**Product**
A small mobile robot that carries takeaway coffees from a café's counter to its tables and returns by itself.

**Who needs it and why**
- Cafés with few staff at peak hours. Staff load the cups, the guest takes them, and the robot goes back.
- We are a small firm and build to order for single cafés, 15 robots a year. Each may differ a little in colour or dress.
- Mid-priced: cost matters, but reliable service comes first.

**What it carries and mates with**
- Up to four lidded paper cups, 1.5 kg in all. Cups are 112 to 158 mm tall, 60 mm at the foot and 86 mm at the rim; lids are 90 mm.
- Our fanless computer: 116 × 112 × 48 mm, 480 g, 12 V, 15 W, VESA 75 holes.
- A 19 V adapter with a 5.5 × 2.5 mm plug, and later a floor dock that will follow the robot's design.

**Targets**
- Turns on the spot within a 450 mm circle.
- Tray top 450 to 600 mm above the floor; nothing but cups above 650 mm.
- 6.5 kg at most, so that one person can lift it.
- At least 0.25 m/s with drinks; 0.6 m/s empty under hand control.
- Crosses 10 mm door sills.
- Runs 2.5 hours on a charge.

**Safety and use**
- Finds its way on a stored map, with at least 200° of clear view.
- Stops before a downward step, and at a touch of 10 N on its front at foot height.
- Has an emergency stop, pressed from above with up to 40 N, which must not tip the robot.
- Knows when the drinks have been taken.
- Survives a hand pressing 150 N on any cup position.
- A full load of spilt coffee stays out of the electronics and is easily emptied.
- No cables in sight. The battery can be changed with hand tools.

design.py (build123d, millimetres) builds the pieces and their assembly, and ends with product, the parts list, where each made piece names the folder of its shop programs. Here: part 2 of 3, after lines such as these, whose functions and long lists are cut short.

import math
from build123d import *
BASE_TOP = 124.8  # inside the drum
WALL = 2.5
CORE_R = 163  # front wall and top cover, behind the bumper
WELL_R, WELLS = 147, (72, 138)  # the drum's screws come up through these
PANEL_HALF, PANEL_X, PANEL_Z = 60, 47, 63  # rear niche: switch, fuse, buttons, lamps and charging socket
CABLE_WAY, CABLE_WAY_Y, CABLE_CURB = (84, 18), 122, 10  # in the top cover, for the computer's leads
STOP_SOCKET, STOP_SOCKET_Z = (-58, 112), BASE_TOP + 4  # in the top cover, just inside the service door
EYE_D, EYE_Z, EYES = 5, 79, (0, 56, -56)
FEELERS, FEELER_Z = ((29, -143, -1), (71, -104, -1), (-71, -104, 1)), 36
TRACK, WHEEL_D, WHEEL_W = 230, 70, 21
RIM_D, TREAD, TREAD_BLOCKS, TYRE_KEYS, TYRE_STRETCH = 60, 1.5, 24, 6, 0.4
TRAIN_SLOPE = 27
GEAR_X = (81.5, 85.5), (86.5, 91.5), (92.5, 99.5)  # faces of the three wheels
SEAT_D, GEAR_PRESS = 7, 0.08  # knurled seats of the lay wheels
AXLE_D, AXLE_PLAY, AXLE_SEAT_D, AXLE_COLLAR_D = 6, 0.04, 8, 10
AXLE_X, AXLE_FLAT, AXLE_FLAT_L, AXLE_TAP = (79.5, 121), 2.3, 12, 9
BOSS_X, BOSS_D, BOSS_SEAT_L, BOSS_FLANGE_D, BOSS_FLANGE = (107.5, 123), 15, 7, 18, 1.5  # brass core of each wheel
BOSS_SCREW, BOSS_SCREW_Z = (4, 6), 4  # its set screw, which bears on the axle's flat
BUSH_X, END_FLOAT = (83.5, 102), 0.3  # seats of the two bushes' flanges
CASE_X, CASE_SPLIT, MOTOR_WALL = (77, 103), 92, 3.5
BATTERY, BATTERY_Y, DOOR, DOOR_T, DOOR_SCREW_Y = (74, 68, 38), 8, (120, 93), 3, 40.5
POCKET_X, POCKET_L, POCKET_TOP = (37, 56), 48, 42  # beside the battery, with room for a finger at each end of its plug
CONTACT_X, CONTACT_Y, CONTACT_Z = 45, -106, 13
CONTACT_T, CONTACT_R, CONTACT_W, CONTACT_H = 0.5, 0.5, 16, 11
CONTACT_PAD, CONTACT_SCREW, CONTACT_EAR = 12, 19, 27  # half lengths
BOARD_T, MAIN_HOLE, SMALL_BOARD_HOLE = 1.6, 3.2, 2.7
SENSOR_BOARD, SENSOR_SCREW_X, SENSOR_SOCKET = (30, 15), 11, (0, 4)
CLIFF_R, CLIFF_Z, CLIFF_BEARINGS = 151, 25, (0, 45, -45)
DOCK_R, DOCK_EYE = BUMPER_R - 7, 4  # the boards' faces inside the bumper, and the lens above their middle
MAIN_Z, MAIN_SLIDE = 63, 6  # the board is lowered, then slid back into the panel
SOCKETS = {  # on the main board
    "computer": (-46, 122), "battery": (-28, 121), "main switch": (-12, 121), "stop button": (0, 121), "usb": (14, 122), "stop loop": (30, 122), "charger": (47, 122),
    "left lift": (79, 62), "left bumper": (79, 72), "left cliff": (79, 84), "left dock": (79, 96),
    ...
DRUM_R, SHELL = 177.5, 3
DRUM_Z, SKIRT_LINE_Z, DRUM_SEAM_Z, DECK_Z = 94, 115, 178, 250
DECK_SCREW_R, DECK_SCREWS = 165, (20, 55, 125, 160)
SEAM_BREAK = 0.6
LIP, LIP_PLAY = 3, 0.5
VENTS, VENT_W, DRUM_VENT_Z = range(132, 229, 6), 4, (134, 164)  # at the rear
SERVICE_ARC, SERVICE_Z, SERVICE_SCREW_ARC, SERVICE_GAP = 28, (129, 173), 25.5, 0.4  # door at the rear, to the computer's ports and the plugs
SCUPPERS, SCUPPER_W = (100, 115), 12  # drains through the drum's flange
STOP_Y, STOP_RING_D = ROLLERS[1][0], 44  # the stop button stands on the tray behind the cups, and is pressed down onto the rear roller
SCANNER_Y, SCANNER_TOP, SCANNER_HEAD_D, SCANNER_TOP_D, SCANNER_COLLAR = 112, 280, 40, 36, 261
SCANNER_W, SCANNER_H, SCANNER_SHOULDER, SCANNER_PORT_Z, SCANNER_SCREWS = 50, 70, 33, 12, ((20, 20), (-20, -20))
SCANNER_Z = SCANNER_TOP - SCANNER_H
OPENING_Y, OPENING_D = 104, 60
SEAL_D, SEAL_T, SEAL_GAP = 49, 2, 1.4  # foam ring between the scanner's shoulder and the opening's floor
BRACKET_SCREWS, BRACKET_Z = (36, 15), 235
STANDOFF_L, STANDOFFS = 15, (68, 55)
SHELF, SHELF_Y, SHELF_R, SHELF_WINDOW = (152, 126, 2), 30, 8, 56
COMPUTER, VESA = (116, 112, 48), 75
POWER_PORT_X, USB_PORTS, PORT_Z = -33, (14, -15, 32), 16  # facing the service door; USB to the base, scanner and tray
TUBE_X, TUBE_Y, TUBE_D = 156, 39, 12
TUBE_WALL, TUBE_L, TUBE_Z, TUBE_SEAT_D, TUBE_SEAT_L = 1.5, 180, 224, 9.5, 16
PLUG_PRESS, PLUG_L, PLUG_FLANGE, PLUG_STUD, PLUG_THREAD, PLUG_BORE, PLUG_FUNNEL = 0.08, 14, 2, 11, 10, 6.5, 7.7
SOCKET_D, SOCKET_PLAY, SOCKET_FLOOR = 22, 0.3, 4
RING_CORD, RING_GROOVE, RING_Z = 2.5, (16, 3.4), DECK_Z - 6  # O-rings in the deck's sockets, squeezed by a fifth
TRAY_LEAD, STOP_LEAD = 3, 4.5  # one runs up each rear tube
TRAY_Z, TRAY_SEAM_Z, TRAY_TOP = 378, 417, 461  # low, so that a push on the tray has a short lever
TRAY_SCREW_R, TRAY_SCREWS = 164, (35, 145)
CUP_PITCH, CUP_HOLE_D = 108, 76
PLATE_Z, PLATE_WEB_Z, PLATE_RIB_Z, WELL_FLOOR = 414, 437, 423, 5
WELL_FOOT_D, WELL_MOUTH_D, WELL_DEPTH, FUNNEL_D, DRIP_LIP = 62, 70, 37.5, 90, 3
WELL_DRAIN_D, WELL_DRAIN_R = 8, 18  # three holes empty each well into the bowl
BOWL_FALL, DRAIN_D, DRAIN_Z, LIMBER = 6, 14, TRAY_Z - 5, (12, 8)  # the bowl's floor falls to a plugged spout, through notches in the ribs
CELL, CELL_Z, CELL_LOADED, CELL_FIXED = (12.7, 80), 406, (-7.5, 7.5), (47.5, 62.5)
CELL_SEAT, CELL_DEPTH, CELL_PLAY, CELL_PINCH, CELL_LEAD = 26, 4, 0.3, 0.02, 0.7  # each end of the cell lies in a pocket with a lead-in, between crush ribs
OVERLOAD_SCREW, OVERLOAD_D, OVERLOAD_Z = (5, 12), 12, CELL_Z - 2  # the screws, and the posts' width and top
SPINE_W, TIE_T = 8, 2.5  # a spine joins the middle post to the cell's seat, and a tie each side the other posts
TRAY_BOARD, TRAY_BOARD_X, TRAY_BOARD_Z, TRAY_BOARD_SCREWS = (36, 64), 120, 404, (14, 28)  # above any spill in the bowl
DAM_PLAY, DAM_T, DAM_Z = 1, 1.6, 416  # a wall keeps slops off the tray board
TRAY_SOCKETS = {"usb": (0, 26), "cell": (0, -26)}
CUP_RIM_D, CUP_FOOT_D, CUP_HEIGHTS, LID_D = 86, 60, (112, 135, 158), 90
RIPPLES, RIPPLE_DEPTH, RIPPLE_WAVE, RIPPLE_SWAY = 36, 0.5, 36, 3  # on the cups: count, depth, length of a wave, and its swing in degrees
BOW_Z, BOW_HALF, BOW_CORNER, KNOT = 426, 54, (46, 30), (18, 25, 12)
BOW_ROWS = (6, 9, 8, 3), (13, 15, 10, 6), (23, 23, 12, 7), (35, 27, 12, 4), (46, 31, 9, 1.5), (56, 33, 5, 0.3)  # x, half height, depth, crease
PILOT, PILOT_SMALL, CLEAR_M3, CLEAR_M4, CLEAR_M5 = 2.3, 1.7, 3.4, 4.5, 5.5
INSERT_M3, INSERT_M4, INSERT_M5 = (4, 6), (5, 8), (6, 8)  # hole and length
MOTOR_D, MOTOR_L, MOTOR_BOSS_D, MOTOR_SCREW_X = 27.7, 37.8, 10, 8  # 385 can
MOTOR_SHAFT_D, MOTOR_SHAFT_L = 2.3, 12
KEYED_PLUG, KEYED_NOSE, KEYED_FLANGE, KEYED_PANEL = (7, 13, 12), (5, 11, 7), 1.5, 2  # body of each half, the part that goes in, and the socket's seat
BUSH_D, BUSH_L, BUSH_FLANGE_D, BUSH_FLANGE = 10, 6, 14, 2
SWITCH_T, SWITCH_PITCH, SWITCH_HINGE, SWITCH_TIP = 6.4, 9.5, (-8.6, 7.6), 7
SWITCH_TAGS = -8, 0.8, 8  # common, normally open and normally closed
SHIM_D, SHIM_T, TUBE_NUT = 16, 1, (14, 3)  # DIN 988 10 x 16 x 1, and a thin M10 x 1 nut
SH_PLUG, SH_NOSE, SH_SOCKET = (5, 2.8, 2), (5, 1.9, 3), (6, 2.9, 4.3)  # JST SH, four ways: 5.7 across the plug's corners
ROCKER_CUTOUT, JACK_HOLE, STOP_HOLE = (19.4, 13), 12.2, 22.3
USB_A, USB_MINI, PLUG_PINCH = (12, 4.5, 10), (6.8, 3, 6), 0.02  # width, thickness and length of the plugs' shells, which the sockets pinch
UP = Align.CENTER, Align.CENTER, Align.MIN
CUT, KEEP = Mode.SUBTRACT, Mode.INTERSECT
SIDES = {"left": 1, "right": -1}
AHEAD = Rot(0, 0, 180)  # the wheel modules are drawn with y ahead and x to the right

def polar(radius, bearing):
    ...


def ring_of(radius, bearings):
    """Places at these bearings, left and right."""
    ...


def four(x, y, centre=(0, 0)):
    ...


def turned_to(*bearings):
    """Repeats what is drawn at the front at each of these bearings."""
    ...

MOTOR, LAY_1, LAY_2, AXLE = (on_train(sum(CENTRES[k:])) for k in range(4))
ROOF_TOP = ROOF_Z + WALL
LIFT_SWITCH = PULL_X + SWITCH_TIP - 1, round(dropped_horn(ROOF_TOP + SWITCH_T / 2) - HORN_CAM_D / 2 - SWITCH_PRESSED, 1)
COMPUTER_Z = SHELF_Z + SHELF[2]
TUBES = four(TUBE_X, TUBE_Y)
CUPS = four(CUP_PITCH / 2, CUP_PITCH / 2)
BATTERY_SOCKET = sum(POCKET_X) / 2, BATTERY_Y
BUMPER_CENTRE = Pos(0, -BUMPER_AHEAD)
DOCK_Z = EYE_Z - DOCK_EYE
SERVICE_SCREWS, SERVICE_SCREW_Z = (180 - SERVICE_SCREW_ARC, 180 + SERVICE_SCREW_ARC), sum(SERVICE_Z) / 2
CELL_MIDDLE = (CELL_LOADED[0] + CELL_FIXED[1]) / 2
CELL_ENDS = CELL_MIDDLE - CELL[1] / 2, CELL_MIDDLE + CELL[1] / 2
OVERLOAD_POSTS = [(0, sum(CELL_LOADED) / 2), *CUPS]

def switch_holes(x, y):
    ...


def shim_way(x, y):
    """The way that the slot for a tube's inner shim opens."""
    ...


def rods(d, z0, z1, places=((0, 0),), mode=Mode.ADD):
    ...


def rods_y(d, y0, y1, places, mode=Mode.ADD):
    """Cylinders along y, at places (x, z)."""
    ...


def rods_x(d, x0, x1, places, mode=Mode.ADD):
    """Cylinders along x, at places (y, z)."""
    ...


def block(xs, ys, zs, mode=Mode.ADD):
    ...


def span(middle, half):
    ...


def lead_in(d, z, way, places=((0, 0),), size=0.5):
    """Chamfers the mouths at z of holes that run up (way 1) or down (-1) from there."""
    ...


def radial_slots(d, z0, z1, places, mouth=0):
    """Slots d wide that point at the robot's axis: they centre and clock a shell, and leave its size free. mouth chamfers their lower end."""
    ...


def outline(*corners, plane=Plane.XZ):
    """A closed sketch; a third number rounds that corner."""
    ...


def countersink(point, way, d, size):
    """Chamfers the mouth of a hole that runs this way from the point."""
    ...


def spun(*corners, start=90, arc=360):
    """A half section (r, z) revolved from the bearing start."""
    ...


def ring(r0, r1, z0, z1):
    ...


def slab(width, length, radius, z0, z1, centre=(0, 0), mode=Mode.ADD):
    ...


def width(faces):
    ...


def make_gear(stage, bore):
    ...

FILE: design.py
def make_first_lay_gear():
    return make_gear(0, SEAT_D)


def make_second_lay_gear():
    return make_gear(1, SEAT_D)


def make_output_gear():
    return make_gear(2, AXLE_SEAT_D)


AXLE_L = width(AXLE_X)
AXLE_STEPS = [x - AXLE_X[0] for x in (BUSH_X[0] + BUSH_FLANGE + END_FLOAT, GEAR_X[2][0], BUSH_X[1] - BUSH_FLANGE - END_FLOAT)]


def make_axle():
    with BuildPart() as axle:
        rods(AXLE_D - AXLE_PLAY, 0, AXLE_L)
        chamfer(axle.edges().filter_by(GeomType.CIRCLE), 0.4)
        rods(AXLE_COLLAR_D, *AXLE_STEPS[:2])
        rods(AXLE_SEAT_D + GEAR_PRESS, *AXLE_STEPS[1:])
        block((AXLE_FLAT, AXLE_D), span(0, AXLE_D), (AXLE_L - AXLE_FLAT_L, AXLE_L), CUT)
        rods(3, AXLE_L - AXLE_TAP, AXLE_L, mode=CUT)  # M3
        rods(2.5, AXLE_L - AXLE_TAP - 2, AXLE_L, mode=CUT)
    return axle.part


WHEEL_X = (TRACK - WHEEL_W) / 2
BOSS_L, BOSS_FLOOR, BOSS_NECK_D, BOSS_LEAD = width(BOSS_X), AXLE_X[1] - BOSS_X[0], BOSS_D - 0.2, 0.8
BOSS_SEAT = BOSS_L - BOSS_FLANGE - BOSS_SEAT_L, BOSS_L - BOSS_FLANGE
HUB_SEAT = [BOSS_X[0] - WHEEL_X + z for z in BOSS_SEAT]


def make_wheel_boss():
    """The wheel screw draws its floor onto the axle's end, and its set screw takes up all play at the flat."""
    with BuildPart() as boss:
        rods(BOSS_NECK_D, 0, BOSS_SEAT[0])
        chamfer(boss.edges().group_by(Axis.Z)[0], 0.5)
        with Locations((0, 0, BOSS_SEAT[0] - BOSS_LEAD)):
            Cone(BOSS_NECK_D / 2, (BOSS_D + GEAR_PRESS) / 2, BOSS_LEAD, align=UP)
        rods(BOSS_D + GEAR_PRESS, *BOSS_SEAT)  # knurled
        rods(BOSS_FLANGE_D, BOSS_SEAT[1], BOSS_L)
        rods(AXLE_D, 0, BOSS_FLOOR, mode=CUT)
        lead_in(AXLE_D, 0, 1)
        rods(CLEAR_M3, 0, BOSS_L, mode=CUT)
        rods_x(BOSS_SCREW[0], 0, BOSS_D, [(0, BOSS_SCREW_Z)], CUT)  # M4
    return boss.part


def make_wheel_hub():
    rim, middle, core, (mouth, seat) = (RIM_D + TYRE_STRETCH) / 2, WHEEL_W / 2, BOSS_D / 2 + 3.5, HUB_SEAT
    with BuildPart() as hub:
        add(spun((0, mouth), (core, mouth), (core, 13, 1.5), (rim - 3, 13, 1.5), (rim - 3, 0), (rim - 1, 0), (rim, 1), (rim, middle - 2.5), (rim - 1, middle - 1.5), (rim - 1, middle + 1.5),
                 (rim, middle + 2.5), (rim, WHEEL_W - 1), (rim - 1, WHEEL_W), (rim - 3, WHEEL_W), (rim - 3, 16, 1.5), (core, 16), (core, seat), (0, seat)))
        with PolarLocations(19, 6):
            rods(11, 0, WHEEL_W, mode=CUT)
        with PolarLocations(rim, TYRE_KEYS):
            block(span(0, 1.4), span(0, 2.5), (0, WHEEL_W), CUT)
        rods(BOSS_D, mouth, seat, mode=CUT)
        lead_in(BOSS_D, seat, -1, size=0.4)
        rods_x(CLEAR_M4, rim - 4, rim, [(0, BOSS_X[0] - WHEEL_X + BOSS_SCREW_Z)], CUT)  # way for the set screw and its key, under the tyre
    return hub.part


def make_tyre():
    bore, tread, half = RIM_D / 2, WHEEL_D / 2, WHEEL_W / 2
    with BuildPart() as tyre:
        add(spun((bore, -half), (tread - 1, -half), (tread, 1 - half), (tread, half - 1), (tread - 1, half), (bore, half), (bore, 2.3), (bore - 0.8, 1.5), (bore - 0.8, -1.5), (bore, -2.3)))
        with PolarLocations(bore, TYRE_KEYS):  # keys in the rim's slots
            block(span(0, 1.15), span(0, 2.5), (-half, half))
        for way in (1, -1):  # two staggered rows of grooves beside a middle rib
            with PolarLocations(tread, TREAD_BLOCKS, 90 / TREAD_BLOCKS * way):
                block(span(0, TREAD), span(0, 1.5), (way, way * half), CUT)
    return tyre.part




def lip(z):
    """Locates the shell that stands on this one"""
    inner = DRUM_R - SHELL
    face = inner - LIP_PLAY
    return spun((face - 2, z - LIP), (inner + 1, z - LIP - 3), (inner + 1, z), (face, z), (face, z + LIP - 0.6), (face - 0.6, z + LIP), (face - 2, z + LIP))


def hood(z0, z1):
    """A flat top with its wall, open below."""
    inner = DRUM_R - SHELL
    return spun((0, z1 - SHELL), (inner, z1 - SHELL, 2), (inner, z0), (DRUM_R - SEAM_BREAK, z0), (DRUM_R, z0 + SEAM_BREAK), (DRUM_R, z1, 1), (0, z1))


def tube_sockets(mouth, way, skin=SHELL):
    """Four sockets that run up (way 1) or down (-1) from mouth. Each floor is clamped between two shims, of which the inner slides in by a slot. The ribs begin behind the skin"""
    seat = (TUBE_Z + TUBE_L if way > 0 else TUBE_Z) + way * (PLUG_FLANGE + SHIM_T)
    inside, end = mouth + way * skin, seat + way * SOCKET_FLOOR
    rods(SOCKET_D, mouth, end, TUBES)
    bearing, radius = math.degrees(math.atan2(TUBE_X, TUBE_Y)), math.hypot(TUBE_X, TUBE_Y)
    with turned_to(bearing, -bearing, 180 - bearing, bearing - 180):
        block(span(0, 5), (-radius, 1 - DRUM_R), (inside, end))
    for side in (1, -1):
        block(span(side * TUBE_X, 1.5), span(0, TUBE_Y), (inside, seat))
    rods(TUBE_D + SOCKET_PLAY, mouth, seat, TUBES, CUT)
    lead_in(TUBE_D + SOCKET_PLAY, mouth, way, TUBES)
    rods(PLUG_THREAD + 0.5, seat, end, TUBES, CUT)
    slot, half = (seat, seat - way * (SHIM_T + 0.5)), SHIM_D / 2 + 0.2
    rods(2 * half, *slot, TUBES, CUT)
    with Locations(*[Plane((x, y, 0), x_dir=shim_way(x, y), z_dir=(0, 0, 1)) for x, y in TUBES]):
        block((0, SOCKET_D / 2 + 1), span(0, half), slot, CUT)


def vents(z0, z1, bearings):
    """Slots whose head and sill fall outward at 45 degrees, so that what runs down the wall stays outside"""
    outside, inside = -DRUM_R - 1, SHELL + 1 - DRUM_R
    rise = inside - outside
    slot = extrude(outline((outside, z0 - 1), (inside, z0 - 1 + rise), (inside, z1 - 1 + rise), (outside, z1 - 1), plane=Plane.YZ), VENT_W / 2, both=True, mode=Mode.PRIVATE)
    with turned_to(*bearings):
        add(slot, mode=CUT)


def make_drum_wall():
    inner, wells, screws = DRUM_R - SHELL, ring_of(WELL_R, WELLS), ring_of(DECK_SCREW_R, DECK_SCREWS)
    with BuildPart() as wall:
        add(spun((inner, DRUM_Z + 0.6), (inner + 0.6, DRUM_Z), (DRUM_R, DRUM_Z, 0.8), (DRUM_R, DRUM_SEAM_Z - SEAM_BREAK), (DRUM_R - SEAM_BREAK, DRUM_SEAM_Z), (inner, DRUM_SEAM_Z)))
        add(spun((DRUM_R - SEAM_BREAK, SKIRT_LINE_Z), (DRUM_R + SEAM_BREAK, SKIRT_LINE_Z - 2 * SEAM_BREAK), (DRUM_R + SEAM_BREAK, SKIRT_LINE_Z + 2 * SEAM_BREAK)), mode=CUT)

        # It stands on the base by a flange and is centred by ribs
        add(ring(WELL_R - 7, inner + 1, BASE_TOP, BASE_TOP + SHELL))
        rib = extrude(outline((-inner - 1, DRUM_Z + 8), (-CORE_R - 0.4, BASE_TOP - 12), (-CORE_R - 0.4, BASE_TOP), (-inner - 1, BASE_TOP), plane=Plane.YZ), 1, both=True, mode=Mode.PRIVATE)
        with turned_to(*range(0, 360, 45)):
            add(rib)
        rods(11, BASE_TOP, BASE_TOP + 12, wells)
        rods(INSERT_M4[0], BASE_TOP, BASE_TOP + INSERT_M4[1] + 2, wells, CUT)
        with turned_to(*SCUPPERS, *(-bearing for bearing in SCUPPERS)):
            block(span(0, SCUPPER_W / 2), (9 - WELL_R, -CORE_R - 4), (BASE_TOP, BASE_TOP + SHELL), CUT)

        # Flange for the deck, with a way for the driver under each screw
        add(ring(DECK_SCREW_R - 6, inner + 1, DRUM_SEAM_Z - SHELL, DRUM_SEAM_Z))
        add(lip(DRUM_SEAM_Z))
        radial_slots(CLEAR_M3, DRUM_SEAM_Z - SHELL, DRUM_SEAM_Z, screws)
        rods(10, BASE_TOP, BASE_TOP + SHELL, screws, CUT)
        vents(*DRUM_VENT_Z, [bearing for bearing in VENTS if abs(bearing - 180) > SERVICE_ARC + 4])

        # Opening for the service door, with a lug for its screw at each end
        low, high = span(SERVICE_SCREW_Z, 6)
        for bearing in (180 - SERVICE_ARC - 2, 180 + SERVICE_ARC - 4.5):
            add(spun((inner - 10, low), (inner + 1, low), (inner + 1, high), (inner - 10, high), start=bearing, arc=6.5))
        add(spun((inner, SERVICE_Z[0]), (DRUM_R + 1, SERVICE_Z[0]), (DRUM_R + 1, SERVICE_Z[1]), (inner, SERVICE_Z[1]), start=180 - SERVICE_ARC, arc=2 * SERVICE_ARC), mode=CUT)
        with turned_to(*SERVICE_SCREWS):
            rods_y(INSERT_M3[0], -DRUM_R, INSERT_M3[1] + 2 - inner, [(0, SERVICE_SCREW_Z)], CUT)
    return wall.part


def make_service_door():
    """A flush piece of the drum's rear wall"""
    inner, low, high = DRUM_R - SHELL, SERVICE_Z[0] + SERVICE_GAP, SERVICE_Z[1] - SERVICE_GAP
    half = SERVICE_ARC - math.degrees(SERVICE_GAP / DRUM_R)
    with BuildPart() as door:
        add(spun((inner, low + 0.5), (inner + 0.5, low), (DRUM_R, low, 0.6), (DRUM_R, high, 0.6), (inner + 0.5, high), (inner, high - 0.5), start=180 - half, arc=2 * half))
        vents(*DRUM_VENT_Z, [bearing for bearing in VENTS if abs(bearing - 180) < SERVICE_ARC - 6])
        with turned_to(*SERVICE_SCREWS):
            rods_y(CLEAR_M3, 1 - inner, -DRUM_R, [(0, SERVICE_SCREW_Z)], CUT)
            countersink((0, -DRUM_R, SERVICE_SCREW_Z), (0, 1, 0), CLEAR_M3, 1.66)  # ISO 10642 M3
    return door.part


def make_deck():
    under, screws, hangers = DECK_Z - SHELL, ring_of(DECK_SCREW_R, DECK_SCREWS), four(*BRACKET_SCREWS, (0, -SCANNER_Y))
    with BuildPart() as deck:
        add(hood(DRUM_SEAM_Z, DECK_Z))

        # Ribs and bosses
        for way in (1, -1):
            block(span(0, TUBE_X), span(way * TUBE_Y, 1), (under - 14, under))
            block(span(way * 50, 1), span(0, 168), (under - 10, under))
        rods(9, DRUM_SEAM_Z, DRUM_SEAM_Z + 16, screws)
        with turned_to(*DECK_SCREWS, *(-bearing for bearing in DECK_SCREWS)):
            block(span(0, 1.25), (-DECK_SCREW_R, 1 - DRUM_R), (DRUM_SEAM_Z + LIP + 1, DRUM_SEAM_Z + 26))
        rods(INSERT_M3[0], DRUM_SEAM_Z, DRUM_SEAM_Z + INSERT_M3[1] + 2, screws, CUT)
        rods(9, BRACKET_Z, under, hangers)
        rods(INSERT_M3[0], BRACKET_Z, BRACKET_Z + INSERT_M3[1] + 2, hangers, CUT)
        tube_sockets(DECK_Z, -1)
        rods(RING_GROOVE[0], *span(RING_Z, RING_GROOVE[1] / 2), TUBES, CUT)
        rods(OPENING_D, under, DECK_Z, [(0, -OPENING_Y)], CUT)

        # The opening has a floor, which only the scanner's head passes, and which squeezes its seal
        floor = SCANNER_Z + SCANNER_SHOULDER + SEAL_GAP
        rods(OPENING_D + 2 * WALL, floor, under, [(0, -OPENING_Y)])
        rods(SEAL_D + 4, floor, under, [(0, -SCANNER_Y)])
        rods(SCANNER_HEAD_D + 1, floor, under, [(0, -SCANNER_Y)], CUT)
        lead_in(SCANNER_HEAD_D + 1, floor, 1, [(0, -SCANNER_Y)], 0.3)

        # Vents, but none over the computer's ports
        vents(DRUM_SEAM_Z + 32, DECK_Z - 16, [bearing for bearing in VENTS if abs(bearing - 180) > 20])
    return deck.part


def make_scanner_bracket():
    half, (x, y), floor = SCANNER_W / 2 + 0.3, BRACKET_SCREWS, SCANNER_Z - 3
    side = [(half + 3, floor, 3), (half + 3, BRACKET_Z - 3, 1), (x + 5, BRACKET_Z - 3), (x + 5, BRACKET_Z), (half + 1, BRACKET_Z), (half, BRACKET_Z - 1), (half, SCANNER_Z)]
    with BuildPart() as bracket:
        extrude(outline(*side, *[(-corner[0], *corner[1:]) for corner in side[::-1]]), half, both=True)
        rods(CLEAR_M3, BRACKET_Z - 3, BRACKET_Z, four(x, y), CUT)
        rods(CLEAR_M3, floor, SCANNER_Z, SCANNER_SCREWS, CUT)
    return bracket.part


def make_scanner_seal():
    with BuildPart() as seal:
        rods(SEAL_D, 0, SEAL_T)
        rods(SCANNER_HEAD_D, 0, SEAL_T, mode=CUT)
    return seal.part


def make_shelf():
    with BuildPart() as shelf:
        slab(SHELF[0], SHELF[1], SHELF_R, 0, SHELF[2])
        rods(CLEAR_M4, 0, SHELF[2], four(*STANDOFFS), CUT)
        rods(CLEAR_M4, 0, SHELF[2], four(VESA / 2, VESA / 2), CUT)  # VESA 75
        rods(SHELF_WINDOW, 0, SHELF[2], mode=CUT)
    return shelf.part


def make_tube():
    with BuildPart() as tube:
        rods(TUBE_D, 0, TUBE_L)
        chamfer(tube.edges().filter_by(GeomType.CIRCLE), 0.3)
        rods(TUBE_D - 2 * TUBE_WALL, 0, TUBE_L, mode=CUT)
        rods(TUBE_SEAT_D, 0, TUBE_SEAT_L, mode=CUT)  # reamed for the plugs
        rods(TUBE_SEAT_D, TUBE_L - TUBE_SEAT_L, TUBE_L, mode=CUT)
    return tube.part


PLUG_RELIEF = 8.6, 2  # the thread's run-out


def make_tube_plug():
    with BuildPart() as plug:
        rods(TUBE_SEAT_D + PLUG_PRESS, -PLUG_L, 0)  # knurled
        rods(TUBE_D - 0.2, 0, PLUG_FLANGE)
        chamfer(plug.edges().group_by(Axis.Z)[-1], 0.3)  # leads into the O-ring
        rods(PLUG_RELIEF[0], PLUG_FLANGE, PLUG_FLANGE + PLUG_RELIEF[1])
        rods(PLUG_THREAD, PLUG_FLANGE + PLUG_RELIEF[1], PLUG_FLANGE + PLUG_STUD)  # M10 x 1
        ends = plug.edges().group_by(Axis.Z)
        chamfer(ends[0] + ends[-1], 0.7)
        rods(PLUG_BORE, -PLUG_L, PLUG_FLANGE + PLUG_STUD, mode=CUT)  # way for a lead with its plug
        lead_in(PLUG_BORE, PLUG_FLANGE + PLUG_STUD, -1)
        lead_in(PLUG_BORE, -PLUG_L, 1, size=(PLUG_FUNNEL - PLUG_BORE) / 2)
    return plug.part

def cell_pocket(z, way, end):
    """A pocket that opens up (way 1) or down (-1) from z, for the cell's end at this y. Its shoulder and four crush ribs locate and clock the cell"""
    inward, half = math.copysign(1, CELL_MIDDLE - end), CELL[0] / 2
    middle, mouth = end + inward * CELL_SEAT / 2, z + way * CELL_DEPTH
    slab(CELL[0] + 8, CELL_SEAT + 4, 2, *sorted((z - way * 6, mouth)), (0, middle - inward * 2))
    block(span(0, half + CELL_PLAY), (end - inward * CELL_PLAY / 2, end + inward * (CELL_SEAT + 1)), (z, mouth), CUT)
    with BuildSketch(Plane((0, middle, mouth), x_dir=(1, 0, 0), z_dir=(0, 0, -way))) as opening:
        Rectangle(CELL[0] + 2 * (CELL_PLAY + CELL_LEAD), CELL_SEAT + CELL_PLAY + 2 * CELL_LEAD)
    extrude(opening.sketch, CELL_LEAD, taper=45, mode=CUT)
    rib = spun((0, 0), (1, 0), (1, CELL_DEPTH / 2), (1 - CELL_LEAD, CELL_DEPTH), (0, CELL_DEPTH))
    with Locations(*[Location((x, y, z), (0 if way > 0 else 180, 0, 0)) for x, y in four(half + 1 - CELL_PINCH, CELL_SEAT / 2 - 3, (0, middle))]):
        add(rib)


def make_tray_bowl():
    """A closed basin: it holds 1.5 l, a full load of drinks, below the load cell and the tray board."""
    inner, floor, screws = DRUM_R - SHELL, TRAY_Z + SHELL, ring_of(TRAY_SCREW_R, TRAY_SCREWS)
    posts, fixed = four(*TRAY_BOARD_SCREWS, (TRAY_BOARD_X, 0)), [(0, y) for y in CELL_FIXED]
    limbers = [(side * 16, way * TUBE_Y) for side in (1, -1) for way in (1, -1)] + [(side * TUBE_X, 0) for side in (1, -1)]
    with BuildPart() as bowl:
        add(spun((inner, TRAY_Z), (DRUM_R, TRAY_Z, 1), (DRUM_R, TRAY_SEAM_Z - SEAM_BREAK), (DRUM_R - SEAM_BREAK, TRAY_SEAM_Z), (inner, TRAY_SEAM_Z)))
        add(lip(TRAY_SEAM_Z))
        rods(23, TRAY_SEAM_Z - LIP - 3, TRAY_SEAM_Z + LIP, TUBES, CUT)  # room for the socket wrench

        # Ribs carry the load cell to the tubes
        for way in (1, -1):
            block(span(0, TUBE_X), span(way * TUBE_Y, 1.25), (floor, floor + 24))
        block(span(0, 1.25), span(0, inner + 1), (floor, floor + 18))
        slab(CELL[0] + 8, CELL_SEAT + 4, 2, floor, CELL_Z, (0, CELL_ENDS[1] + 2 - CELL_SEAT / 2))
        cell_pocket(CELL_Z, 1, CELL_ENDS[1])
        for wall, mode in ((DAM_PLAY + DAM_T, Mode.ADD), (DAM_PLAY, CUT)):
            slab(*[size + 2 * wall for size in TRAY_BOARD], 2 + wall, floor, DAM_Z, (TRAY_BOARD_X, 0), mode)
        rods(OVERLOAD_D, floor, OVERLOAD_Z, OVERLOAD_POSTS)
        block(span(0, SPINE_W / 2), (-TUBE_Y, CELL_FIXED[0]), (floor, OVERLOAD_Z))
        for side in (1, -1):  # ties carry the wells' posts on both ribs, and spills run under them
            block(span(side * CUP_PITCH / 2, TIE_T / 2), span(0, CUP_PITCH / 2), (floor + LIMBER[1], OVERLOAD_Z))
        rods(6, floor, TRAY_BOARD_Z, posts)
        rods(12, floor, TRAY_SEAM_Z, screws)
        add(spun((0, TRAY_Z), (inner, TRAY_Z), (inner, TRAY_Z + BOWL_FALL + 1), (0, TRAY_Z + 1)), mode=CUT)
        tube_sockets(TRAY_Z, 1, BOWL_FALL + 1)
        for x, y in limbers:
            block(span(x, LIMBER[0] / 2), span(y, LIMBER[0] / 2 if y == 0 else 2), (TRAY_Z, floor + LIMBER[1] + BOWL_FALL * math.hypot(x, y) / inner), CUT)

        # A spill runs down the floor to the spout and stays there until the plug is pulled over a pan; the tray is rinsed the same way
        add(spun((0, TRAY_Z), (inner + 1, TRAY_Z + BOWL_FALL), (inner + 1, floor + BOWL_FALL), (0, floor)))
        rods(TUBE_D + SOCKET_PLAY, TRAY_Z + 1, floor + BOWL_FALL, TUBES, CUT)
        rods(DRAIN_D + 2 * SHELL, DRAIN_Z, floor - 1)
        rods(DRAIN_D, DRAIN_Z, floor + LIMBER[1], mode=CUT)
        lead_in(DRAIN_D, DRAIN_Z, 1)
        rods(10, TRAY_Z, CELL_Z - 6, fixed, CUT)
        rods(CLEAR_M5, TRAY_Z, CELL_Z, fixed, CUT)
        rods(PILOT_SMALL, TRAY_BOARD_Z - 6.5, TRAY_BOARD_Z, posts, CUT)
        rods(8, TRAY_Z, TRAY_SEAM_Z - SHELL, screws, CUT)
        radial_slots(CLEAR_M3, TRAY_Z, TRAY_SEAM_Z, screws)

        # The overload screws are reached from below, the middle one through the spout. Their posts end above any spill
        rods(CLEAR_M5, TRAY_Z, OVERLOAD_Z, OVERLOAD_POSTS, CUT)
        rods(INSERT_M5[0], OVERLOAD_Z - INSERT_M5[1] - 2, OVERLOAD_Z, OVERLOAD_POSTS, CUT)
    return bowl.part


def make_tray_top():
    under, screws = TRAY_TOP - SHELL, ring_of(TRAY_SCREW_R, TRAY_SCREWS)
    with BuildPart() as top:
        add(hood(TRAY_SEAM_Z, TRAY_TOP))
        rods(CUP_HOLE_D + 3, under - DRIP_LIP, under, CUPS)  # drip lips, which hang in the wells' funnels
        rods(CUP_HOLE_D, under - DRIP_LIP, TRAY_TOP, CUPS, CUT)
        lead_in(CUP_HOLE_D, TRAY_TOP, -1, CUPS, 0.8)

        # Ribs and bosses
        block(span(0, DRUM_R - 1), span(0, 1), (under - 8, under))
        block(span(0, 1), span(0, DRUM_R - 1), (under - 8, under))
        rods(9, TRAY_SEAM_Z, under, screws)
        with turned_to(*TRAY_SCREWS, *(-bearing for bearing in TRAY_SCREWS)):
            block(span(0, 1), (-TRAY_SCREW_R, 1 - DRUM_R), (TRAY_SEAM_Z + LIP + 1, under))
        rods(INSERT_M3[0], TRAY_SEAM_Z, TRAY_SEAM_Z + INSERT_M3[1] + 2, screws, CUT)

        # A ring and a rib take the blow on the stop button to the wall and the two rear bosses
        block(span(0, abs(screws[-1][0])), span(STOP_Y, 1), (under - 8, under))
        rods(STOP_RING_D + 4, under - 8, under, [(0, STOP_Y)])
        rods(STOP_RING_D, under - 8, under, [(0, STOP_Y)], CUT)
        rods(STOP_HOLE, under, TRAY_TOP, [(0, STOP_Y)], CUT)
        lead_in(STOP_HOLE, TRAY_TOP, -1, [(0, STOP_Y)], 0.3)
    return top.part


def make_cup_plate():
    """Four deep wells that follow the cups' taper, on a cross of ribs. Their funnels catch what runs through the holes above, 5.5 clear of the drip lips. It touches nothing but the load cell until an overload lands its thick floors on their stops"""
    under, seat, loaded = PLATE_WEB_Z - WALL, CELL_Z + CELL[0], [(0, y) for y in CELL_LOADED]
    foot, mouth, funnel, wall = WELL_FOOT_D / 2, WELL_MOUTH_D / 2, FUNNEL_D / 2, 2
    lip, rim = PLATE_Z + WELL_DEPTH, TRAY_TOP - SHELL - 1.5
    outside = spun((0, PLATE_Z - WELL_FLOOR), (foot + wall, PLATE_Z - WELL_FLOOR, 2), (mouth + wall, lip - 1.5), (funnel + wall, lip + 0.5), (funnel + wall, rim), (0, rim))
    inside = spun((0, PLATE_Z), (foot, PLATE_Z, 0.8), (mouth, lip, 1), (funnel, lip + 2), (funnel, rim), (0, rim))
    with BuildPart() as plate:
        slab(CUP_PITCH, CUP_PITCH, 5, under, PLATE_WEB_Z)
        with turned_to(45, -45):
            block(span(0, CUP_PITCH / math.sqrt(2)), span(0, 1.5), (PLATE_RIB_Z, under))
        with Locations(*CUPS):
            add(outside)
            add(inside, mode=CUT)
            with PolarLocations(WELL_DRAIN_R, 3, 90):
                rods(WELL_DRAIN_D, PLATE_Z - WELL_FLOOR, PLATE_Z, mode=CUT)
        slab(CELL[0] + 8, CELL_SEAT + 4, 2, seat, under, (0, CELL_ENDS[0] - 2 + CELL_SEAT / 2))
        cell_pocket(seat, -1, CELL_ENDS[0])
        rods(8, seat + 6, PLATE_WEB_Z, loaded, CUT)
        rods(CLEAR_M4, seat, PLATE_WEB_Z, loaded, CUT)
    return plate.part


# ---- Bought


def make_bow_tie():
    def fold(x, half, depth, crease):
        """A wing's section: two puffed folds with a crease between them."""
        back = -math.sqrt(DRUM_R**2 - (0.75 * x) ** 2) - 0.5
        points = [(0, -0.6), (0.25, -1), (0.75, -0.75), (1, -0.35), (1 - crease / depth, 0), (1, 0.35), (0.75, 0.75), (0.25, 1), (0, 0.6), (0, 0)]
        return Face(Wire([Edge.make_spline([(x, back - a * depth, b * half) for a, b in points], periodic=True, parameters=list(range(len(points) + 1)))]))

    (x, z), (wide, high, deep) = BOW_CORNER, KNOT
    with BuildPart() as wing:
        loft([fold(*row) for row in BOW_ROWS])
        extrude(outline((0, -z - 8), (x - 2, -z - 8), (BOW_HALF + 0.5, 0, 25), (x - 2, z + 8), (0, z + 8)), 2 * DRUM_R, mode=KEEP)
    with BuildPart() as knot:
        block(span(0, wide / 2), (4 - DRUM_R, -DRUM_R - deep), span(0, high / 2))
        fillet(knot.edges(), 3.5)
        rods(2 * DRUM_R, -high, high, mode=CUT)
    with BuildPart() as bow:
        add(knot.part)
        add(wing.part)
        mirror(wing.part, about=Plane.YZ)
    return bow.part


def make_cup(height):
    foot, rim, low, high = CUP_FOOT_D / 2, CUP_RIM_D / 2, 8, height - 8
    radius = lambda z: foot + (rim - 1 - foot) * z / (height - 3)

    def ripples(z):
        """A section of the embossed wall, whose ribs sway from side to side as they rise."""
        sway = RIPPLE_SWAY * math.sin(math.tau * z / RIPPLE_WAVE)
        points = [(*polar(radius(z) - 0.1 - RIPPLE_DEPTH * (k % 2), sway + 180 * k / RIPPLES), z) for k in range(2 * RIPPLES)]
        return Face(Wire([Edge.make_spline(points, periodic=True, parameters=list(range(len(points) + 1)))]))

    rows = round(4 * (high - low) / RIPPLE_WAVE)
    with BuildPart() as cup:
        loft([ripples(low + (high - low) * k / rows) for k in range(rows + 1)])
        add(spun((0, 5), (foot - 0.8, 5), (foot - 1.2, 0), (foot, 0), (radius(low), low), (0, low)))
        add(spun((0, high), (radius(high), high), (rim - 1, height - 3), (rim + 1, height - 3, 1), (rim + 1, height, 1), (0, height)))
        add(spun((0, 6), (radius(6) - 1.3, 6), (rim - 2, height), (0, height)), mode=CUT)
    return cup.part


def make_lid():
    rim, skirt = CUP_RIM_D / 2, LID_D / 2
    with BuildPart() as lid:
        add(spun((0, 7), (rim - 9.5, 7), (rim - 8.5, 16), (rim - 4, 16), (rim - 2.2, 3), (skirt, 2, 1.5), (skirt, -2.2), (skirt - 0.9, -3.3), (skirt + 0.6, -5.5), (skirt - 0.4, -5.5),
                 (rim + 0.5, -3.4), (rim + 1.05, -2.4), (rim + 1.05, 0), (rim - 3, 0), (rim - 5, 8), (rim - 7.5, 8), (rim - 8.5, 6), (0, 6)))
        split(bisect_by=Plane((0, 0, 11.5), z_dir=(-0.06, 0, 1)), keep=Keep.BOTTOM)  # the rim rises to the spout
        slab(3, 11, 1.4, 6, 16, (rim - 6.2, 0), CUT)
    return lid.part


def make_scanner():
    neck, top = SCANNER_SHOULDER, SCANNER_H - 1
    collar = SCANNER_COLLAR - SCANNER_Z
    with BuildPart() as scanner:
        slab(SCANNER_W, SCANNER_W, 3, 0, neck)
        add(spun((0, neck), (SCANNER_HEAD_D / 2, neck), (SCANNER_HEAD_D / 2, collar, 1), (SCANNER_HEAD_D / 2 - 1.2, collar + 0.5), (SCANNER_TOP_D / 2, top), (0, top)))
        rods(32, 20, top, mode=CUT)  # the mirror's drum turns here
        rods(6.1, 8, 20, mode=CUT)
        rods(3, 0, 6, SCANNER_SCREWS, CUT)  # M3
        block(span(0, USB_MINI[0] / 2), (SCANNER_W / 2 - USB_MINI[2], SCANNER_W / 2), span(SCANNER_PORT_Z, USB_MINI[1] / 2 - PLUG_PINCH), CUT)  # USB Mini-B
    return scanner.part


def make_scanner_cap():
    with BuildPart() as cap:
        add(spun((0, SCANNER_H - 1), (SCANNER_TOP_D / 2, SCANNER_H - 1), (SCANNER_TOP_D / 2, SCANNER_H, 0.6), (0, SCANNER_H)))
    return cap.part


def make_scanner_mirror():
    with BuildPart() as drum:
        rods(28, 20.5, SCANNER_H - 2)
        extrude(outline((-14, SCANNER_H - 26), (10, SCANNER_H - 2), (-14, SCANNER_H - 2)), 14, both=True, mode=CUT)  # the mirror, at 45 degrees
        rods(6, 8.1, 21)
    return drum.part


def make_computer():
    wide, long, high = COMPUTER
    with BuildPart() as computer:
        slab(wide, long, 6, 0, high)
        with GridLocations(8, 0, 13, 1):
            block(span(0, 2.5), span(0, long), (high - 12, high), CUT)  # fins
        rods(4, 0, 7, four(VESA / 2, VESA / 2), CUT)  # VESA 75, M4
        for x in USB_PORTS:
            block(span(x, USB_A[0] / 2), (long / 2, long / 2 - USB_A[2]), span(PORT_Z, USB_A[1] / 2 - PLUG_PINCH), CUT)  # USB-A
        rods_y(5.5, long / 2, long / 2 - 10, [(POWER_PORT_X, PORT_Z)], CUT)
    return computer.part


PLUG_GRIP = 24  # length of a moulded plug's body


def make_usb_plug(wide, thick, long):
    with BuildPart() as plug:
        slab(wide + 3.5, thick + 3.5, 2, 0, PLUG_GRIP)
        block(span(0, wide / 2), span(0, thick / 2), (-long, 0))
    return plug.part


def make_power_plug():
    with BuildPart() as plug:
        add(spun((0, -10), (2.75, -10), (2.75, 0), (5, 0), (5, PLUG_GRIP - 8), (3, PLUG_GRIP), (0, PLUG_GRIP)))
    return plug.part


def make_load_cell():
    side = CELL[0]
    with BuildPart() as cell:
        block(span(0, side / 2), CELL_ENDS, (0, side))
        rods_x(10.5, -side, side, [(y, side / 2) for y in span(CELL_MIDDLE, 4)], CUT)
        rods(4, 0, side, [(0, y) for y in CELL_LOADED], CUT)  # M4
        rods(5, 0, side, [(0, y) for y in CELL_FIXED], CUT)  # M5
    return cell.part


def make_battery():
    wide, long, high = BATTERY
    with BuildPart() as pack:
        block(span(0, wide / 2), span(0, long / 2), (0, high))
        fillet(pack.edges().filter_by(Axis.Y), 9)  # sleeved over two rows of four 18650 cells
    return pack.part


def make_keyed_socket():
    (wide, long, high), (x, y, deep) = KEYED_PLUG, KEYED_NOSE
    with BuildPart() as socket:
        block(span(0, wide / 2), span(0, long / 2), (0, high))
        slab(wide + 2, long + 3, 1, -KEYED_FLANGE, 0)
        for way in (1, -1):  # snap ears
            extrude(outline((way * (long / 2 - 0.1), KEYED_PANEL), (way * (long / 2 + 0.8), KEYED_PANEL), (way * (long / 2 - 0.1), 8), plane=Plane.YZ), 2, both=True)
        block(span(0, x / 2 - PLUG_PINCH), span(0, y / 2), (-KEYED_FLANGE, deep - KEYED_FLANGE), CUT)
    return socket.part


def make_keyed_plug():
    (wide, long, high), (x, y, deep) = KEYED_PLUG, KEYED_NOSE
    with BuildPart() as plug:
        slab(wide, long, 0.8, -high, 0)
        block(span(0, x / 2), span(0, y / 2), (0, deep))
    return plug.part


def make_tray_socket():
    (wide, long, high), (x, y, deep) = SH_SOCKET, SH_NOSE
    with BuildPart() as socket:
        block(span(0, wide / 2), span(0, long / 2), (0, high))
        block(span(0, x / 2), span(0, y / 2 - PLUG_PINCH), (high - deep, high), CUT)
    return socket.part


def make_tray_plug():
    (wide, long, high), (x, y, deep) = SH_PLUG, SH_NOSE
    with BuildPart() as plug:
        block(span(0, wide / 2), span(0, long / 2), (0, high))
        block(span(0, x / 2), span(0, y / 2), (-deep, 0))
    return plug.part


def make_grommet(lead_d):
    """Slit, so that it is wrapped round its lead once that is through, and then pushed home."""
    bore, sleeve = lead_d / 2, PLUG_BORE / 2
    with BuildPart() as grommet:
        add(spun((bore, -7), (sleeve - 0.3, -7), (sleeve + 0.04, -6), (sleeve + 0.04, 0), (sleeve + 1, 0), (sleeve + 1, 1.5, 0.7), (bore, 1.5)))
        block((0, PLUG_BORE), span(0, 0.05), (-7, 1.5), CUT)
    return grommet.part


def make_drain_plug():
    shank = DRAIN_D / 2 + 0.3
    with BuildPart() as plug:
        add(spun((0, -2), (shank + 3, -2, 0.8), (shank + 3, 0), (shank, 0), (shank, 5.5), (shank - 0.8, 7), (0, 7)))
        slab(12, 3, 1.4, -11, -2)  # pull tab
    return plug.part


def make_o_ring():
    with BuildPart() as seal:
        Torus((TUBE_D + RING_CORD) / 2, RING_CORD / 2)
    return seal.part


ENCODER_Z = -MOTOR_L - 2.5
MOTOR_SOCKET = 15, ENCODER_Z - BOARD_T - 2.4


def make_motor():
    with BuildPart() as motor:
        rods(MOTOR_D, 5.5 - MOTOR_L, 0)
        fillet(motor.edges().group_by(Axis.Z)[-1], 0.9)
        rods(MOTOR_D - 1, -MOTOR_L, 5.5 - MOTOR_L)  # end cap
        rods(MOTOR_BOSS_D, ENCODER_Z, 2)
        rods(MOTOR_D - 1, ENCODER_Z - BOARD_T, ENCODER_Z)  # encoder board
        for way in (1, -1):
            block(span(0, 1.4), span(way * 9, 0.2), (ENCODER_Z, -MOTOR_L))  # terminals
            block(span(-6.5, 1.5), span(way * 6.5, 1.5), (ENCODER_Z - BOARD_T - 3, ENCODER_Z))  # Hall sensors
        block((8, MOTOR_SOCKET[0]), span(0, 7), span(MOTOR_SOCKET[1], 2.4))  # keyed six-way socket
        rods(MOTOR_SHAFT_D + 0.04, ENCODER_Z - BOARD_T, 2, mode=CUT)
        rods(2.5, -3, 0, [(MOTOR_SCREW_X, 0), (-MOTOR_SCREW_X, 0)], CUT)  # M2.5
    return motor.part


def make_motor_shaft():
    with BuildPart() as shaft:
        rods(MOTOR_SHAFT_D, ENCODER_Z - BOARD_T - 4, MOTOR_SHAFT_L)
        chamfer(shaft.edges().group_by(Axis.Z)[-1], 0.3)
        rods(13, ENCODER_Z - BOARD_T - 3.5, ENCODER_Z - BOARD_T - 0.5)  # magnet disc, 13 pole pairs
    return shaft.part


def make_bush():
    with BuildPart() as bush:
        rods(BUSH_D, BUSH_FLANGE - BUSH_L, 0)
        rods(BUSH_FLANGE_D, 0, BUSH_FLANGE)
        rods(AXLE_D, -BUSH_L, BUSH_L, mode=CUT)
        rims = bush.edges().filter_by(GeomType.CIRCLE).group_by(Axis.Z)
        chamfer(rims[0] + rims[-1], 0.3)
    return bush.part


def make_switch_case():
    with BuildPart() as case:
        block(span(0, 9.9), (-2.9, 7.3), (0, SWITCH_T))
        chamfer(case.edges().filter_by(Axis.Z), 0.4)
        rods(2.35, 0, SWITCH_T, switch_holes(0, 0), CUT)
        block(span(-2.5, 1.55), (4.5, 7.3), span(SWITCH_T / 2, 1.05), CUT)  # the plunger's guide
        rods(1.3, *span(SWITCH_T / 2, 1.9), [SWITCH_HINGE], CUT)
    return case.part


def make_switch_lever():
    with BuildPart() as lever:
        with Locations(Location((*SWITCH_HINGE, SWITCH_T / 2), (0, 0, 12.5))):
            Cylinder(0.6, 3.6)
            block((0, 16), span(0, 0.15), span(0, 1.8))
        rods_y(2, 6.3, 8.85, [(-2.5, SWITCH_T / 2)])  # plunger
    return lever.part


def make_switch_tags():
    with BuildPart() as tags:
        for x in SWITCH_TAGS:
            block(span(x, 0.25), (-9.3, -2.9), span(SWITCH_T / 2, 1.6))
        rods_x(1.6, -9, 9, [(-7.1, SWITCH_T / 2)], CUT)
    return tags.part


ROCKER_TAGS = 0, 7


def make_main_switch():
    with BuildPart() as housing:
        slab(21, 15, 1, 0, 2)
        chamfer(housing.edges().group_by(Axis.Z)[-1], 0.5)
        block(span(0, 9.45), span(0, 6.35), (-12.5, 0))
        for way in (1, -1):  # snap wedges
            extrude(outline((way * 9.4, -WALL), (way * 10.15, -WALL), (way * 9.4, -8)), 2.9, both=True)
        block(span(0, 8.45), span(0, 5.65), (-4.6, 2), CUT)
        rods_y(1.3, -6.1, 6.1, [(0, 1)], CUT)
        for x in ROCKER_TAGS:
            block(span(x, 0.4), span(0, 2.4), (-20, -12.5))
    return housing.part


def make_main_switch_rocker():
    with BuildPart() as rocker:
        with Locations(Location((0, 0, 1), (0, -10, 0))):
            rods_y(16.6, -5.5, 5.5, [(0, 0)])
        extrude(outline((0, 2.3), (9, 5.6), (9, 0.5), (-9, -2.6), (-9, 2.3)), 6, both=True, mode=KEEP)
        rods_y(1.2, -6.05, 6.05, [(0, 1)])
    return rocker.part


JACK_TAGS = 0, -4


def make_charging_socket():
    with BuildPart() as socket:
        rods(12, -14, 0)  # M12 x 1
        block(span(0, 6), span(0, 5.5), (-14, 0), KEEP)
        rods(13.8, 0, 2)
        chamfer(socket.edges().group_by(Axis.Z)[-1], 0.5)
        rods(6.3, -8, 2, mode=CUT)  # 5.5 x 2.5 barrel
        rods(2.45, -8, 1)
        for y in JACK_TAGS:
            block(span(0, 1.1), span(y, 0.2), (-18.5, -14))
    return socket.part


def make_stop_button_body():
    with BuildPart() as body:
        rods(29.5, 0, 11)
        fillet(body.edges().group_by(Axis.Z)[-1], 1.2)
        rods(22, -13, 0)  # M22 x 1.5
        rods(18.3, 5, 11, mode=CUT)
    return body.part


def make_stop_button_head():
    with BuildPart() as head:
        add(spun((0, 10.2), (9, 10.2), (9, 20), (20, 20, 1.5), (20, 39, 9.5), (0, 39)))
    return head.part


def make_stop_button_nut():
    with BuildPart() as nut:
        rods(29, -SHELL - 6, -SHELL)
        with PolarLocations(14.5, 12):
            rods(2.9, -SHELL - 6, -SHELL, mode=CUT)
        rods(22, -SHELL - 6, -SHELL, mode=CUT)
    return nut.part


def make_stop_button_contacts():
    with BuildPart() as contacts:
        slab(29.5, 29.5, 2, -19, -13)
        for y in (5, -5):
            block(span(0, 19), span(y, 4.85), (-47, -19))
        for x, y in four(19, 5):
            block(span(x, 6), span(y, 2.25), span(-39, 2.25), CUT)  # wire entries
        rods(6.5, -47, -45, four(14, 5), CUT)  # terminal screws
    return contacts.part


def make_standoff():
    with BuildPart() as standoff:
        with BuildSketch():
            RegularPolygon(3.5, 6, major_radius=False, rotation=30)
        extrude(amount=STANDOFF_L)
        rods(4, -8, 0)
        rods(4, STANDOFF_L - 8, STANDOFF_L, mode=CUT)
    return standoff.part


def cross_recess(d, top):
    with turned_to(0, 90):
        block(span(0, 0.5 * d), span(0, 0.11 * d), (top - 0.45 * d, top), CUT)


def hex_recess(across, top):
    with BuildSketch(Plane.XY.offset(top)) as socket:
        RegularPolygon(across / 2, 6, major_radius=False)
    extrude(socket.sketch, -0.6 * across, mode=CUT)


def make_tapping_screw(d, length):
    head, high = 0.95 * d, 0.83 * d
    with BuildPart() as screw:
        add(spun((0, -length), (0.1 * d, -length), (d / 2, 0.8 * d - length), (d / 2, 0), (head, 0), (head, high, 0.4 * d), (0, high)))
        cross_recess(d, high)
    return screw.part


def make_pan_screw(d, length):
    head, high = {2.5: (5, 2.1), 3: (5.6, 2.4), 4: (8, 3.1)}[d]
    with BuildPart() as screw:
        add(spun((0, -length), (0.38 * d, -length), (d / 2, 0.12 * d - length), (d / 2, 0), (head / 2, 0), (head / 2, high, 0.4 * d), (0, high)))
        cross_recess(d, high)
    return screw.part


def make_cap_screw(d, length):
    head, key = {3: (5.5, 2.5), 4: (7, 3), 5: (8.5, 4)}[d]
    with BuildPart() as screw:
        add(spun((0, -length), (0.38 * d, -length), (d / 2, 0.12 * d - length), (d / 2, 0), (head / 2, 0), (head / 2, d, 0.1 * d), (0, d)))
        hex_recess(key, d)
    return screw.part


def make_set_screw(d, length):
    with BuildPart() as screw:
        add(spun((0, -length), (0.38 * d, -length), (d / 2, 0.12 * d - length), (d / 2, 0), (0, 0)))
        hex_recess(0.45 * d, 0)
    return screw.part


def make_door_screw():
    with BuildPart() as screw:
        add(spun((0, -10), (1.2, -10), (1.5, -9.7), (1.5, -1.86), (3.36, 0), (0, 0)))
        hex_recess(2, 0)
    return screw.part


def make_insert(hole, length):
    with BuildPart() as insert:
        add(ring(hole / 2 - 0.5, hole / 2, -length, 0))
    return insert.part


def make_nut(d, across, high):
    with BuildPart() as nut:
        with BuildSketch():
            RegularPolygon(across / 2, 6, major_radius=False)
            Circle(d / 2, mode=CUT)
        extrude(amount=high)
    return nut.part


def make_shim():
    with BuildPart() as shim:
        add(ring(PLUG_THREAD / 2 + 0.05, SHIM_D / 2, 0, SHIM_T))
    return shim.part


def make_dowel(d, length):
    with BuildPart() as pin:
        rods(d, 0, length)
        chamfer(pin.edges().filter_by(GeomType.CIRCLE), 0.1 * d)
    return pin.part


# ---- Places


def facing(point, way, x_dir=None):
    """A place whose z points this way."""
    return Location(Plane(point, x_dir=x_dir or ((0, 1, 0) if way[0] else (1, 0, 0)), z_dir=way))


def shaft(side, x, centre, turn=0, way=1):
    """On a shaft of the gear train: z points outward, and x along the train, turned by turn."""
    angle, (ahead, z) = math.radians(TRAIN_SLOPE + turn), centre
    return facing((side * x, -ahead, z), (side * way, 0, 0), (0, -math.cos(angle), math.sin(angle)))


def from_above(places, z):
    return [Pos(x, y, z) for x, y in places]


def from_below(places, z):
    return [facing((x, y, z), (0, 0, -1)) for x, y in places]


def lying(x, y, z, turn, over):
    """A microswitch on a seat at z, turned about z, and turned over for its mirror image."""
    return Pos(x, y, z + SWITCH_T * over) * Rot(0, 180 * over, 0) * Rot(0, 0, turn)


X, Y, Z = Vector(1, 0, 0), Vector(0, 1, 0), Vector(0, 0, 1)
SWITCHES = {
    "left lift": AHEAD * lying(-LIFT_SWITCH[0], LIFT_SWITCH[1], ROOF_TOP, 0, False),
    "right lift": AHEAD * lying(*LIFT_SWITCH, ROOF_TOP, 0, True),
    **{f"{name} bumper": lying(x, y, FEELER_Z, 180, way > 0) for name, (x, y, way) in zip(("centre", "left", "right"), FEELERS)},
}
CLIFFS = [Rot(0, 0, bearing) * Pos(0, -CLIFF_R, CLIFF_Z) for bearing in CLIFF_BEARINGS]
DOCKS = [BUMPER_CENTRE * Rot(0, 0, bearing) * facing((0, -DOCK_R, DOCK_Z), (0, 1, 0)) for bearing in EYES]
SERVICE_FIXINGS = [Rot(0, 0, bearing) * facing((0, -DRUM_R, SERVICE_SCREW_Z), (0, -1, 0)) for bearing in SERVICE_SCREWS]
BATTERY_JOINT, STOP_JOINT = Pos(*BATTERY_SOCKET, POCKET_TOP), facing((*STOP_SOCKET, STOP_SOCKET_Z), (0, 0, -1))
MOTORS = [shaft(side, CASE_X[0], MOTOR, 90) for side in (1, -1)]
MAIN_SWITCH, JACK = (facing((x, CORE_R, PANEL_Z), (0, 1, 0)) for x in (-PANEL_X, PANEL_X))
STOP_BUTTON = Pos(0, STOP_Y, TRAY_TOP)
TRAY_SOCKET = Pos(TRAY_BOARD_X, 0, TRAY_BOARD_Z + BOARD_T) * Pos(*TRAY_SOCKETS["usb"])
TRAY_PLUG = TRAY_SOCKET * Pos(0, 0, SH_SOCKET[2])
SCANNER = Pos(0, -SCANNER_Y, SCANNER_Z)
SCANNER_PLUG = facing((0, SCANNER_W / 2 - SCANNER_Y, SCANNER_Z + SCANNER_PORT_Z), (0, 1, 0))
POWER_PLUG, *USB_PLUGS = (facing((x, SHELF_Y + COMPUTER[1] / 2, COMPUTER_Z + PORT_Z), (0, 1, 0)) for x in (POWER_PORT_X, *USB_PORTS))
DRINKS = [Pos(*CUPS[k], PLATE_Z) for k in (1, 3, 0)]


def at(place, *point):
    return (place * Pos(*point)).position


def z_of(place):
    return at(place, 0, 0, 1) - place.position


# ---- Leads


def lead(d, colour, *corners):
    """A cable along straight runs, bent round each corner at four diameters."""
    corners = [Vector(corner) for corner in corners]
    ways = [(b - a).normalized() for a, b in zip(corners, corners[1:])]
    through = [(corners[0], ways[0])]
    for corner, before, after in zip(corners[1:], ways, ways[1:]):
        back = 4 * d * math.tan(math.radians(before.get_angle(after)) / 2)
        through += [(corner - before * back, before), (corner + after * back, after)]
    through.append((corners[-1], ways[-1]))
    return {"d": d, "finish": f"{colour} rubber", "through": [["frame", list(point), list(way)] for point, way in through]}


def cores(d, colours, first, last, *corners):
    """Single cores side by side; first and last are the steps from terminal to terminal at the two ends."""
    steps = [first] * (len(corners) - 2) + [last] * 2
    return [lead(d, colour, *[Vector(corner) + step * (k - (len(colours) - 1) / 2) for corner, step in zip(corners, steps)]) for k, colour in enumerate(colours)]


def into(socket, z):
    """The last two corners of a lead that comes down from the height z into a socket of the main board."""
    return (*SOCKETS[socket], z), (*SOCKETS[socket], MAIN_Z + BOARD_T)

def harness():
    ph, xh, vh, nv = 2, 2.5, 3.96, 5  # pitches of the keyed JST plugs
    port_z, plug_end, (stop_x, stop_y) = COMPUTER_Z + PORT_Z, -KEYED_FLANGE - KEYED_PLUG[2], STOP_SOCKET
    pocket, rocker, jack = BATTERY_SOCKET[0], at(MAIN_SWITCH, sum(ROCKER_TAGS) / 2, 0, -20), at(JACK, 0, sum(JACK_TAGS) / 2, -18.5)
    stop_plug, stop_socket = at(STOP_JOINT, 0, 0, plug_end), at(STOP_JOINT, 0, 0, KEYED_PLUG[2])
    scanner, tray = (at(plug, 0, 0, PLUG_GRIP) for plug in USB_PLUGS[1:])
    leads = [
        *cores(1.6, ("red", "white", "black"), (Y + Z) * 1.7, Y * 3, (BATTERY[0] / 2, -9, 36), (pocket, -9, 36), (pocket, -9, 21), (*BATTERY_SOCKET, 21), at(BATTERY_JOINT, 0, 0, plug_end)),
        *cores(2.2, ("red", "white", "black"), Y * 3, X * vh, at(BATTERY_JOINT, 0, 0, KEYED_PLUG[2]), (*BATTERY_SOCKET, 110), *into("battery", 110)),
        *cores(2.2, ("red", "red"), X * width(ROCKER_TAGS), X * vh, rocker, rocker - Y * 9, rocker + (0, -9, 27), *into("main switch", rocker.Z + 27)),
        *[lead(1.6, colour, tag, tag - Y * reach, (tag.X, tag.Y - reach, 92), (SOCKETS["charger"][0] + x, SOCKETS["charger"][1], 92), (SOCKETS["charger"][0] + x, SOCKETS["charger"][1], MAIN_Z + BOARD_T))
          for colour, tag, reach, x in (("red", jack + Z * 2, 6.5, -xh / 2), ("black", jack - Z * 2, 9, xh / 2))],
        *cores(1.8, ("yellow", "yellow"), Y * 3, X * nv, stop_socket - Y * 3, (stop_x, stop_y - 3, 98), *into("stop button", 98)),
        *cores(1.2, ("blue", "blue"), Y * 3, X * ph, stop_socket + Y * 3, (stop_x, stop_y + 3, 104), (-20, 132, 104), *into("stop loop", 104)),
        lead(3, "black", at(POWER_PLUG, 0, 0, PLUG_GRIP), (POWER_PORT_X, CABLE_WAY_Y, port_z), (POWER_PORT_X, CABLE_WAY_Y, 115), *into("computer", 92)),
        lead(3, "grey", at(USB_PLUGS[0], 0, 0, PLUG_GRIP), *into("usb", port_z)),
        # The upper body's three leads end in plugs behind the service door, each with a loop of slack
        lead(3, "grey", at(SCANNER_PLUG, 0, 0, PLUG_GRIP), at(SCANNER_PLUG, 0, 0, PLUG_GRIP + 14), (-70, 20, 200), (-70, 100, 196), (-45, 146, 182), (scanner.X, 146, port_z), scanner),
    ]
    usb, cell = at(TRAY_PLUG, 0, 0, SH_PLUG[2]), Vector(TRAY_BOARD_X, 0, TRAY_BOARD_Z + BOARD_T) + Vector(TRAY_SOCKETS["cell"])
    tail, sheath = Vector(0, CELL_ENDS[1], CELL_Z + CELL[0] / 2), at(STOP_BUTTON, -60, 0, -39)
    # The stop lead has a loop in the tray, so that it can be wired with the top off. Its thick pair carries the motors' current, its thin pair the brake relay's
    leads.append(lead(STOP_LEAD, "yellow", stop_plug, (stop_x, stop_y, 168), (-100, 105, 186), (-TUBE_X, TUBE_Y, 186), (-TUBE_X, TUBE_Y, TRAY_TOP - 21), (-TUBE_X, -20, TRAY_TOP - 21), (-115, -20, TRAY_TOP - 29), (-115, 100, sheath.Z), (-75, STOP_Y, sheath.Z), sheath))
    for d, colour, way in ((1.8, "yellow", -1), (1.2, "blue", 1)):
        near, far = (at(STOP_BUTTON, x, 5 * way, -39) for x in (-13, 13))
        leads += [
            lead(d, colour, sheath + (0, way, -1), sheath + (12, way, -1), near - X * 16, near),
            lead(d, colour, sheath + (0, way, 1), sheath + (12, way, 1), near + (-10, 17 * way, 0), far + (22, 17 * way, 0), far + X * 22, far),
        ]
    leads += [
        # The tray's lead hangs in a drip loop below its port
        lead(TRAY_LEAD, "grey", usb, usb + Z * 28, (TUBE_X, TUBE_Y, usb.Z + 28), (TUBE_X, TUBE_Y, 188), (115, 50, 188), (80, 122, 140), (tray.X, 146, port_z), tray),
        *cores(0.9, ("red", "white", "green", "black"), Z, X * ph, tail, tail + Y * 32, tail + (105, 32, 8), cell + Z * 22, cell),
    ]
    tags, between = SWITCH_TAGS[1] - SWITCH_TAGS[0], sum(SWITCH_TAGS[:2]) / 2  # the lift switches: common and normally open
    for (name, side), motor in zip(SIDES.items(), MOTORS):
        tag = at(SWITCHES[f"{name} lift"], between, -9.3, SWITCH_T / 2)
        ear = Vector(side * CONTACT_X, CONTACT_Y - CONTACT_EAR + 1.5, CONTACT_Z + CONTACT_H)
        drive = cores(1.4, ("red", "white", "blue", "black", "yellow", "green"), X * side * xh, X * side * xh, (SOCKETS[f"{name} motor"][0], 0, 102), *into(f"{name} motor", 102))
        for k, core in enumerate(drive):
            core["through"].insert(0, [f"{name} arm", list(at(motor, MOTOR_SOCKET[0], ph * (k - 2.5), MOTOR_SOCKET[1])), list(at(motor, 1, 0, 0) - motor.position)])
        leads += [
            *drive,
            *cores(1.2, ("black", "white"), X * side * tags, Y * ph, tag, (tag.X, 50, tag.Z), *into(f"{name} lift", tag.Z)),
            lead(1.6, "red" if side > 0 else "black", ear, (ear.X, ear.Y, 86), *into(f"{name} contact", 86)),
        ]
    for name, side, cliff, dock in zip(("centre", "left", "right"), (0, 1, -1), CLIFFS, DOCKS):
        tag, row = at(SWITCHES[f"{name} bumper"], 0, -7.1, SWITCH_T / 2) + Z * 1.6, Y * side if side else X  # common and normally closed, so that a broken lead reads as a hit
        floor_end, eye_end = at(cliff, *SENSOR_SOCKET, BOARD_T), at(dock, *SENSOR_SOCKET, BOARD_T)
        rise = at(dock, *SENSOR_SOCKET, 22)
        over_wheel = lambda x, z: [(side * x, -60, z), (side * x, 60, z)] if side else []
        beam = cores(1.2, ("red", "green", "black"), at(dock, ph, 0, 0) - dock.position, row * ph, eye_end, rise, (rise.X, rise.Y, 98), *over_wheel(122, 98), *into(f"{name} dock", 98))
        for core in beam:
            core["through"][0][0] = "bumper"
        leads += [
            *cores(1.2, ("black", "white"), X * width(SWITCH_TAGS[::2]), row * ph, tag, (tag.X, tag.Y, 95), *into(f"{name} bumper", 95)),
            *cores(1.2, ("red", "orange", "blue", "black"), at(cliff, ph, 0, 0) - cliff.position, row * ph, floor_end, (floor_end.X, floor_end.Y, 91), *over_wheel(112, 91), *into(f"{name} cliff", 91)),
            *beam,
        ]
    return leads


# ---- Order of assembly


def copies(name, *numbers):
    return [f"{name}-{number}" for number in numbers]
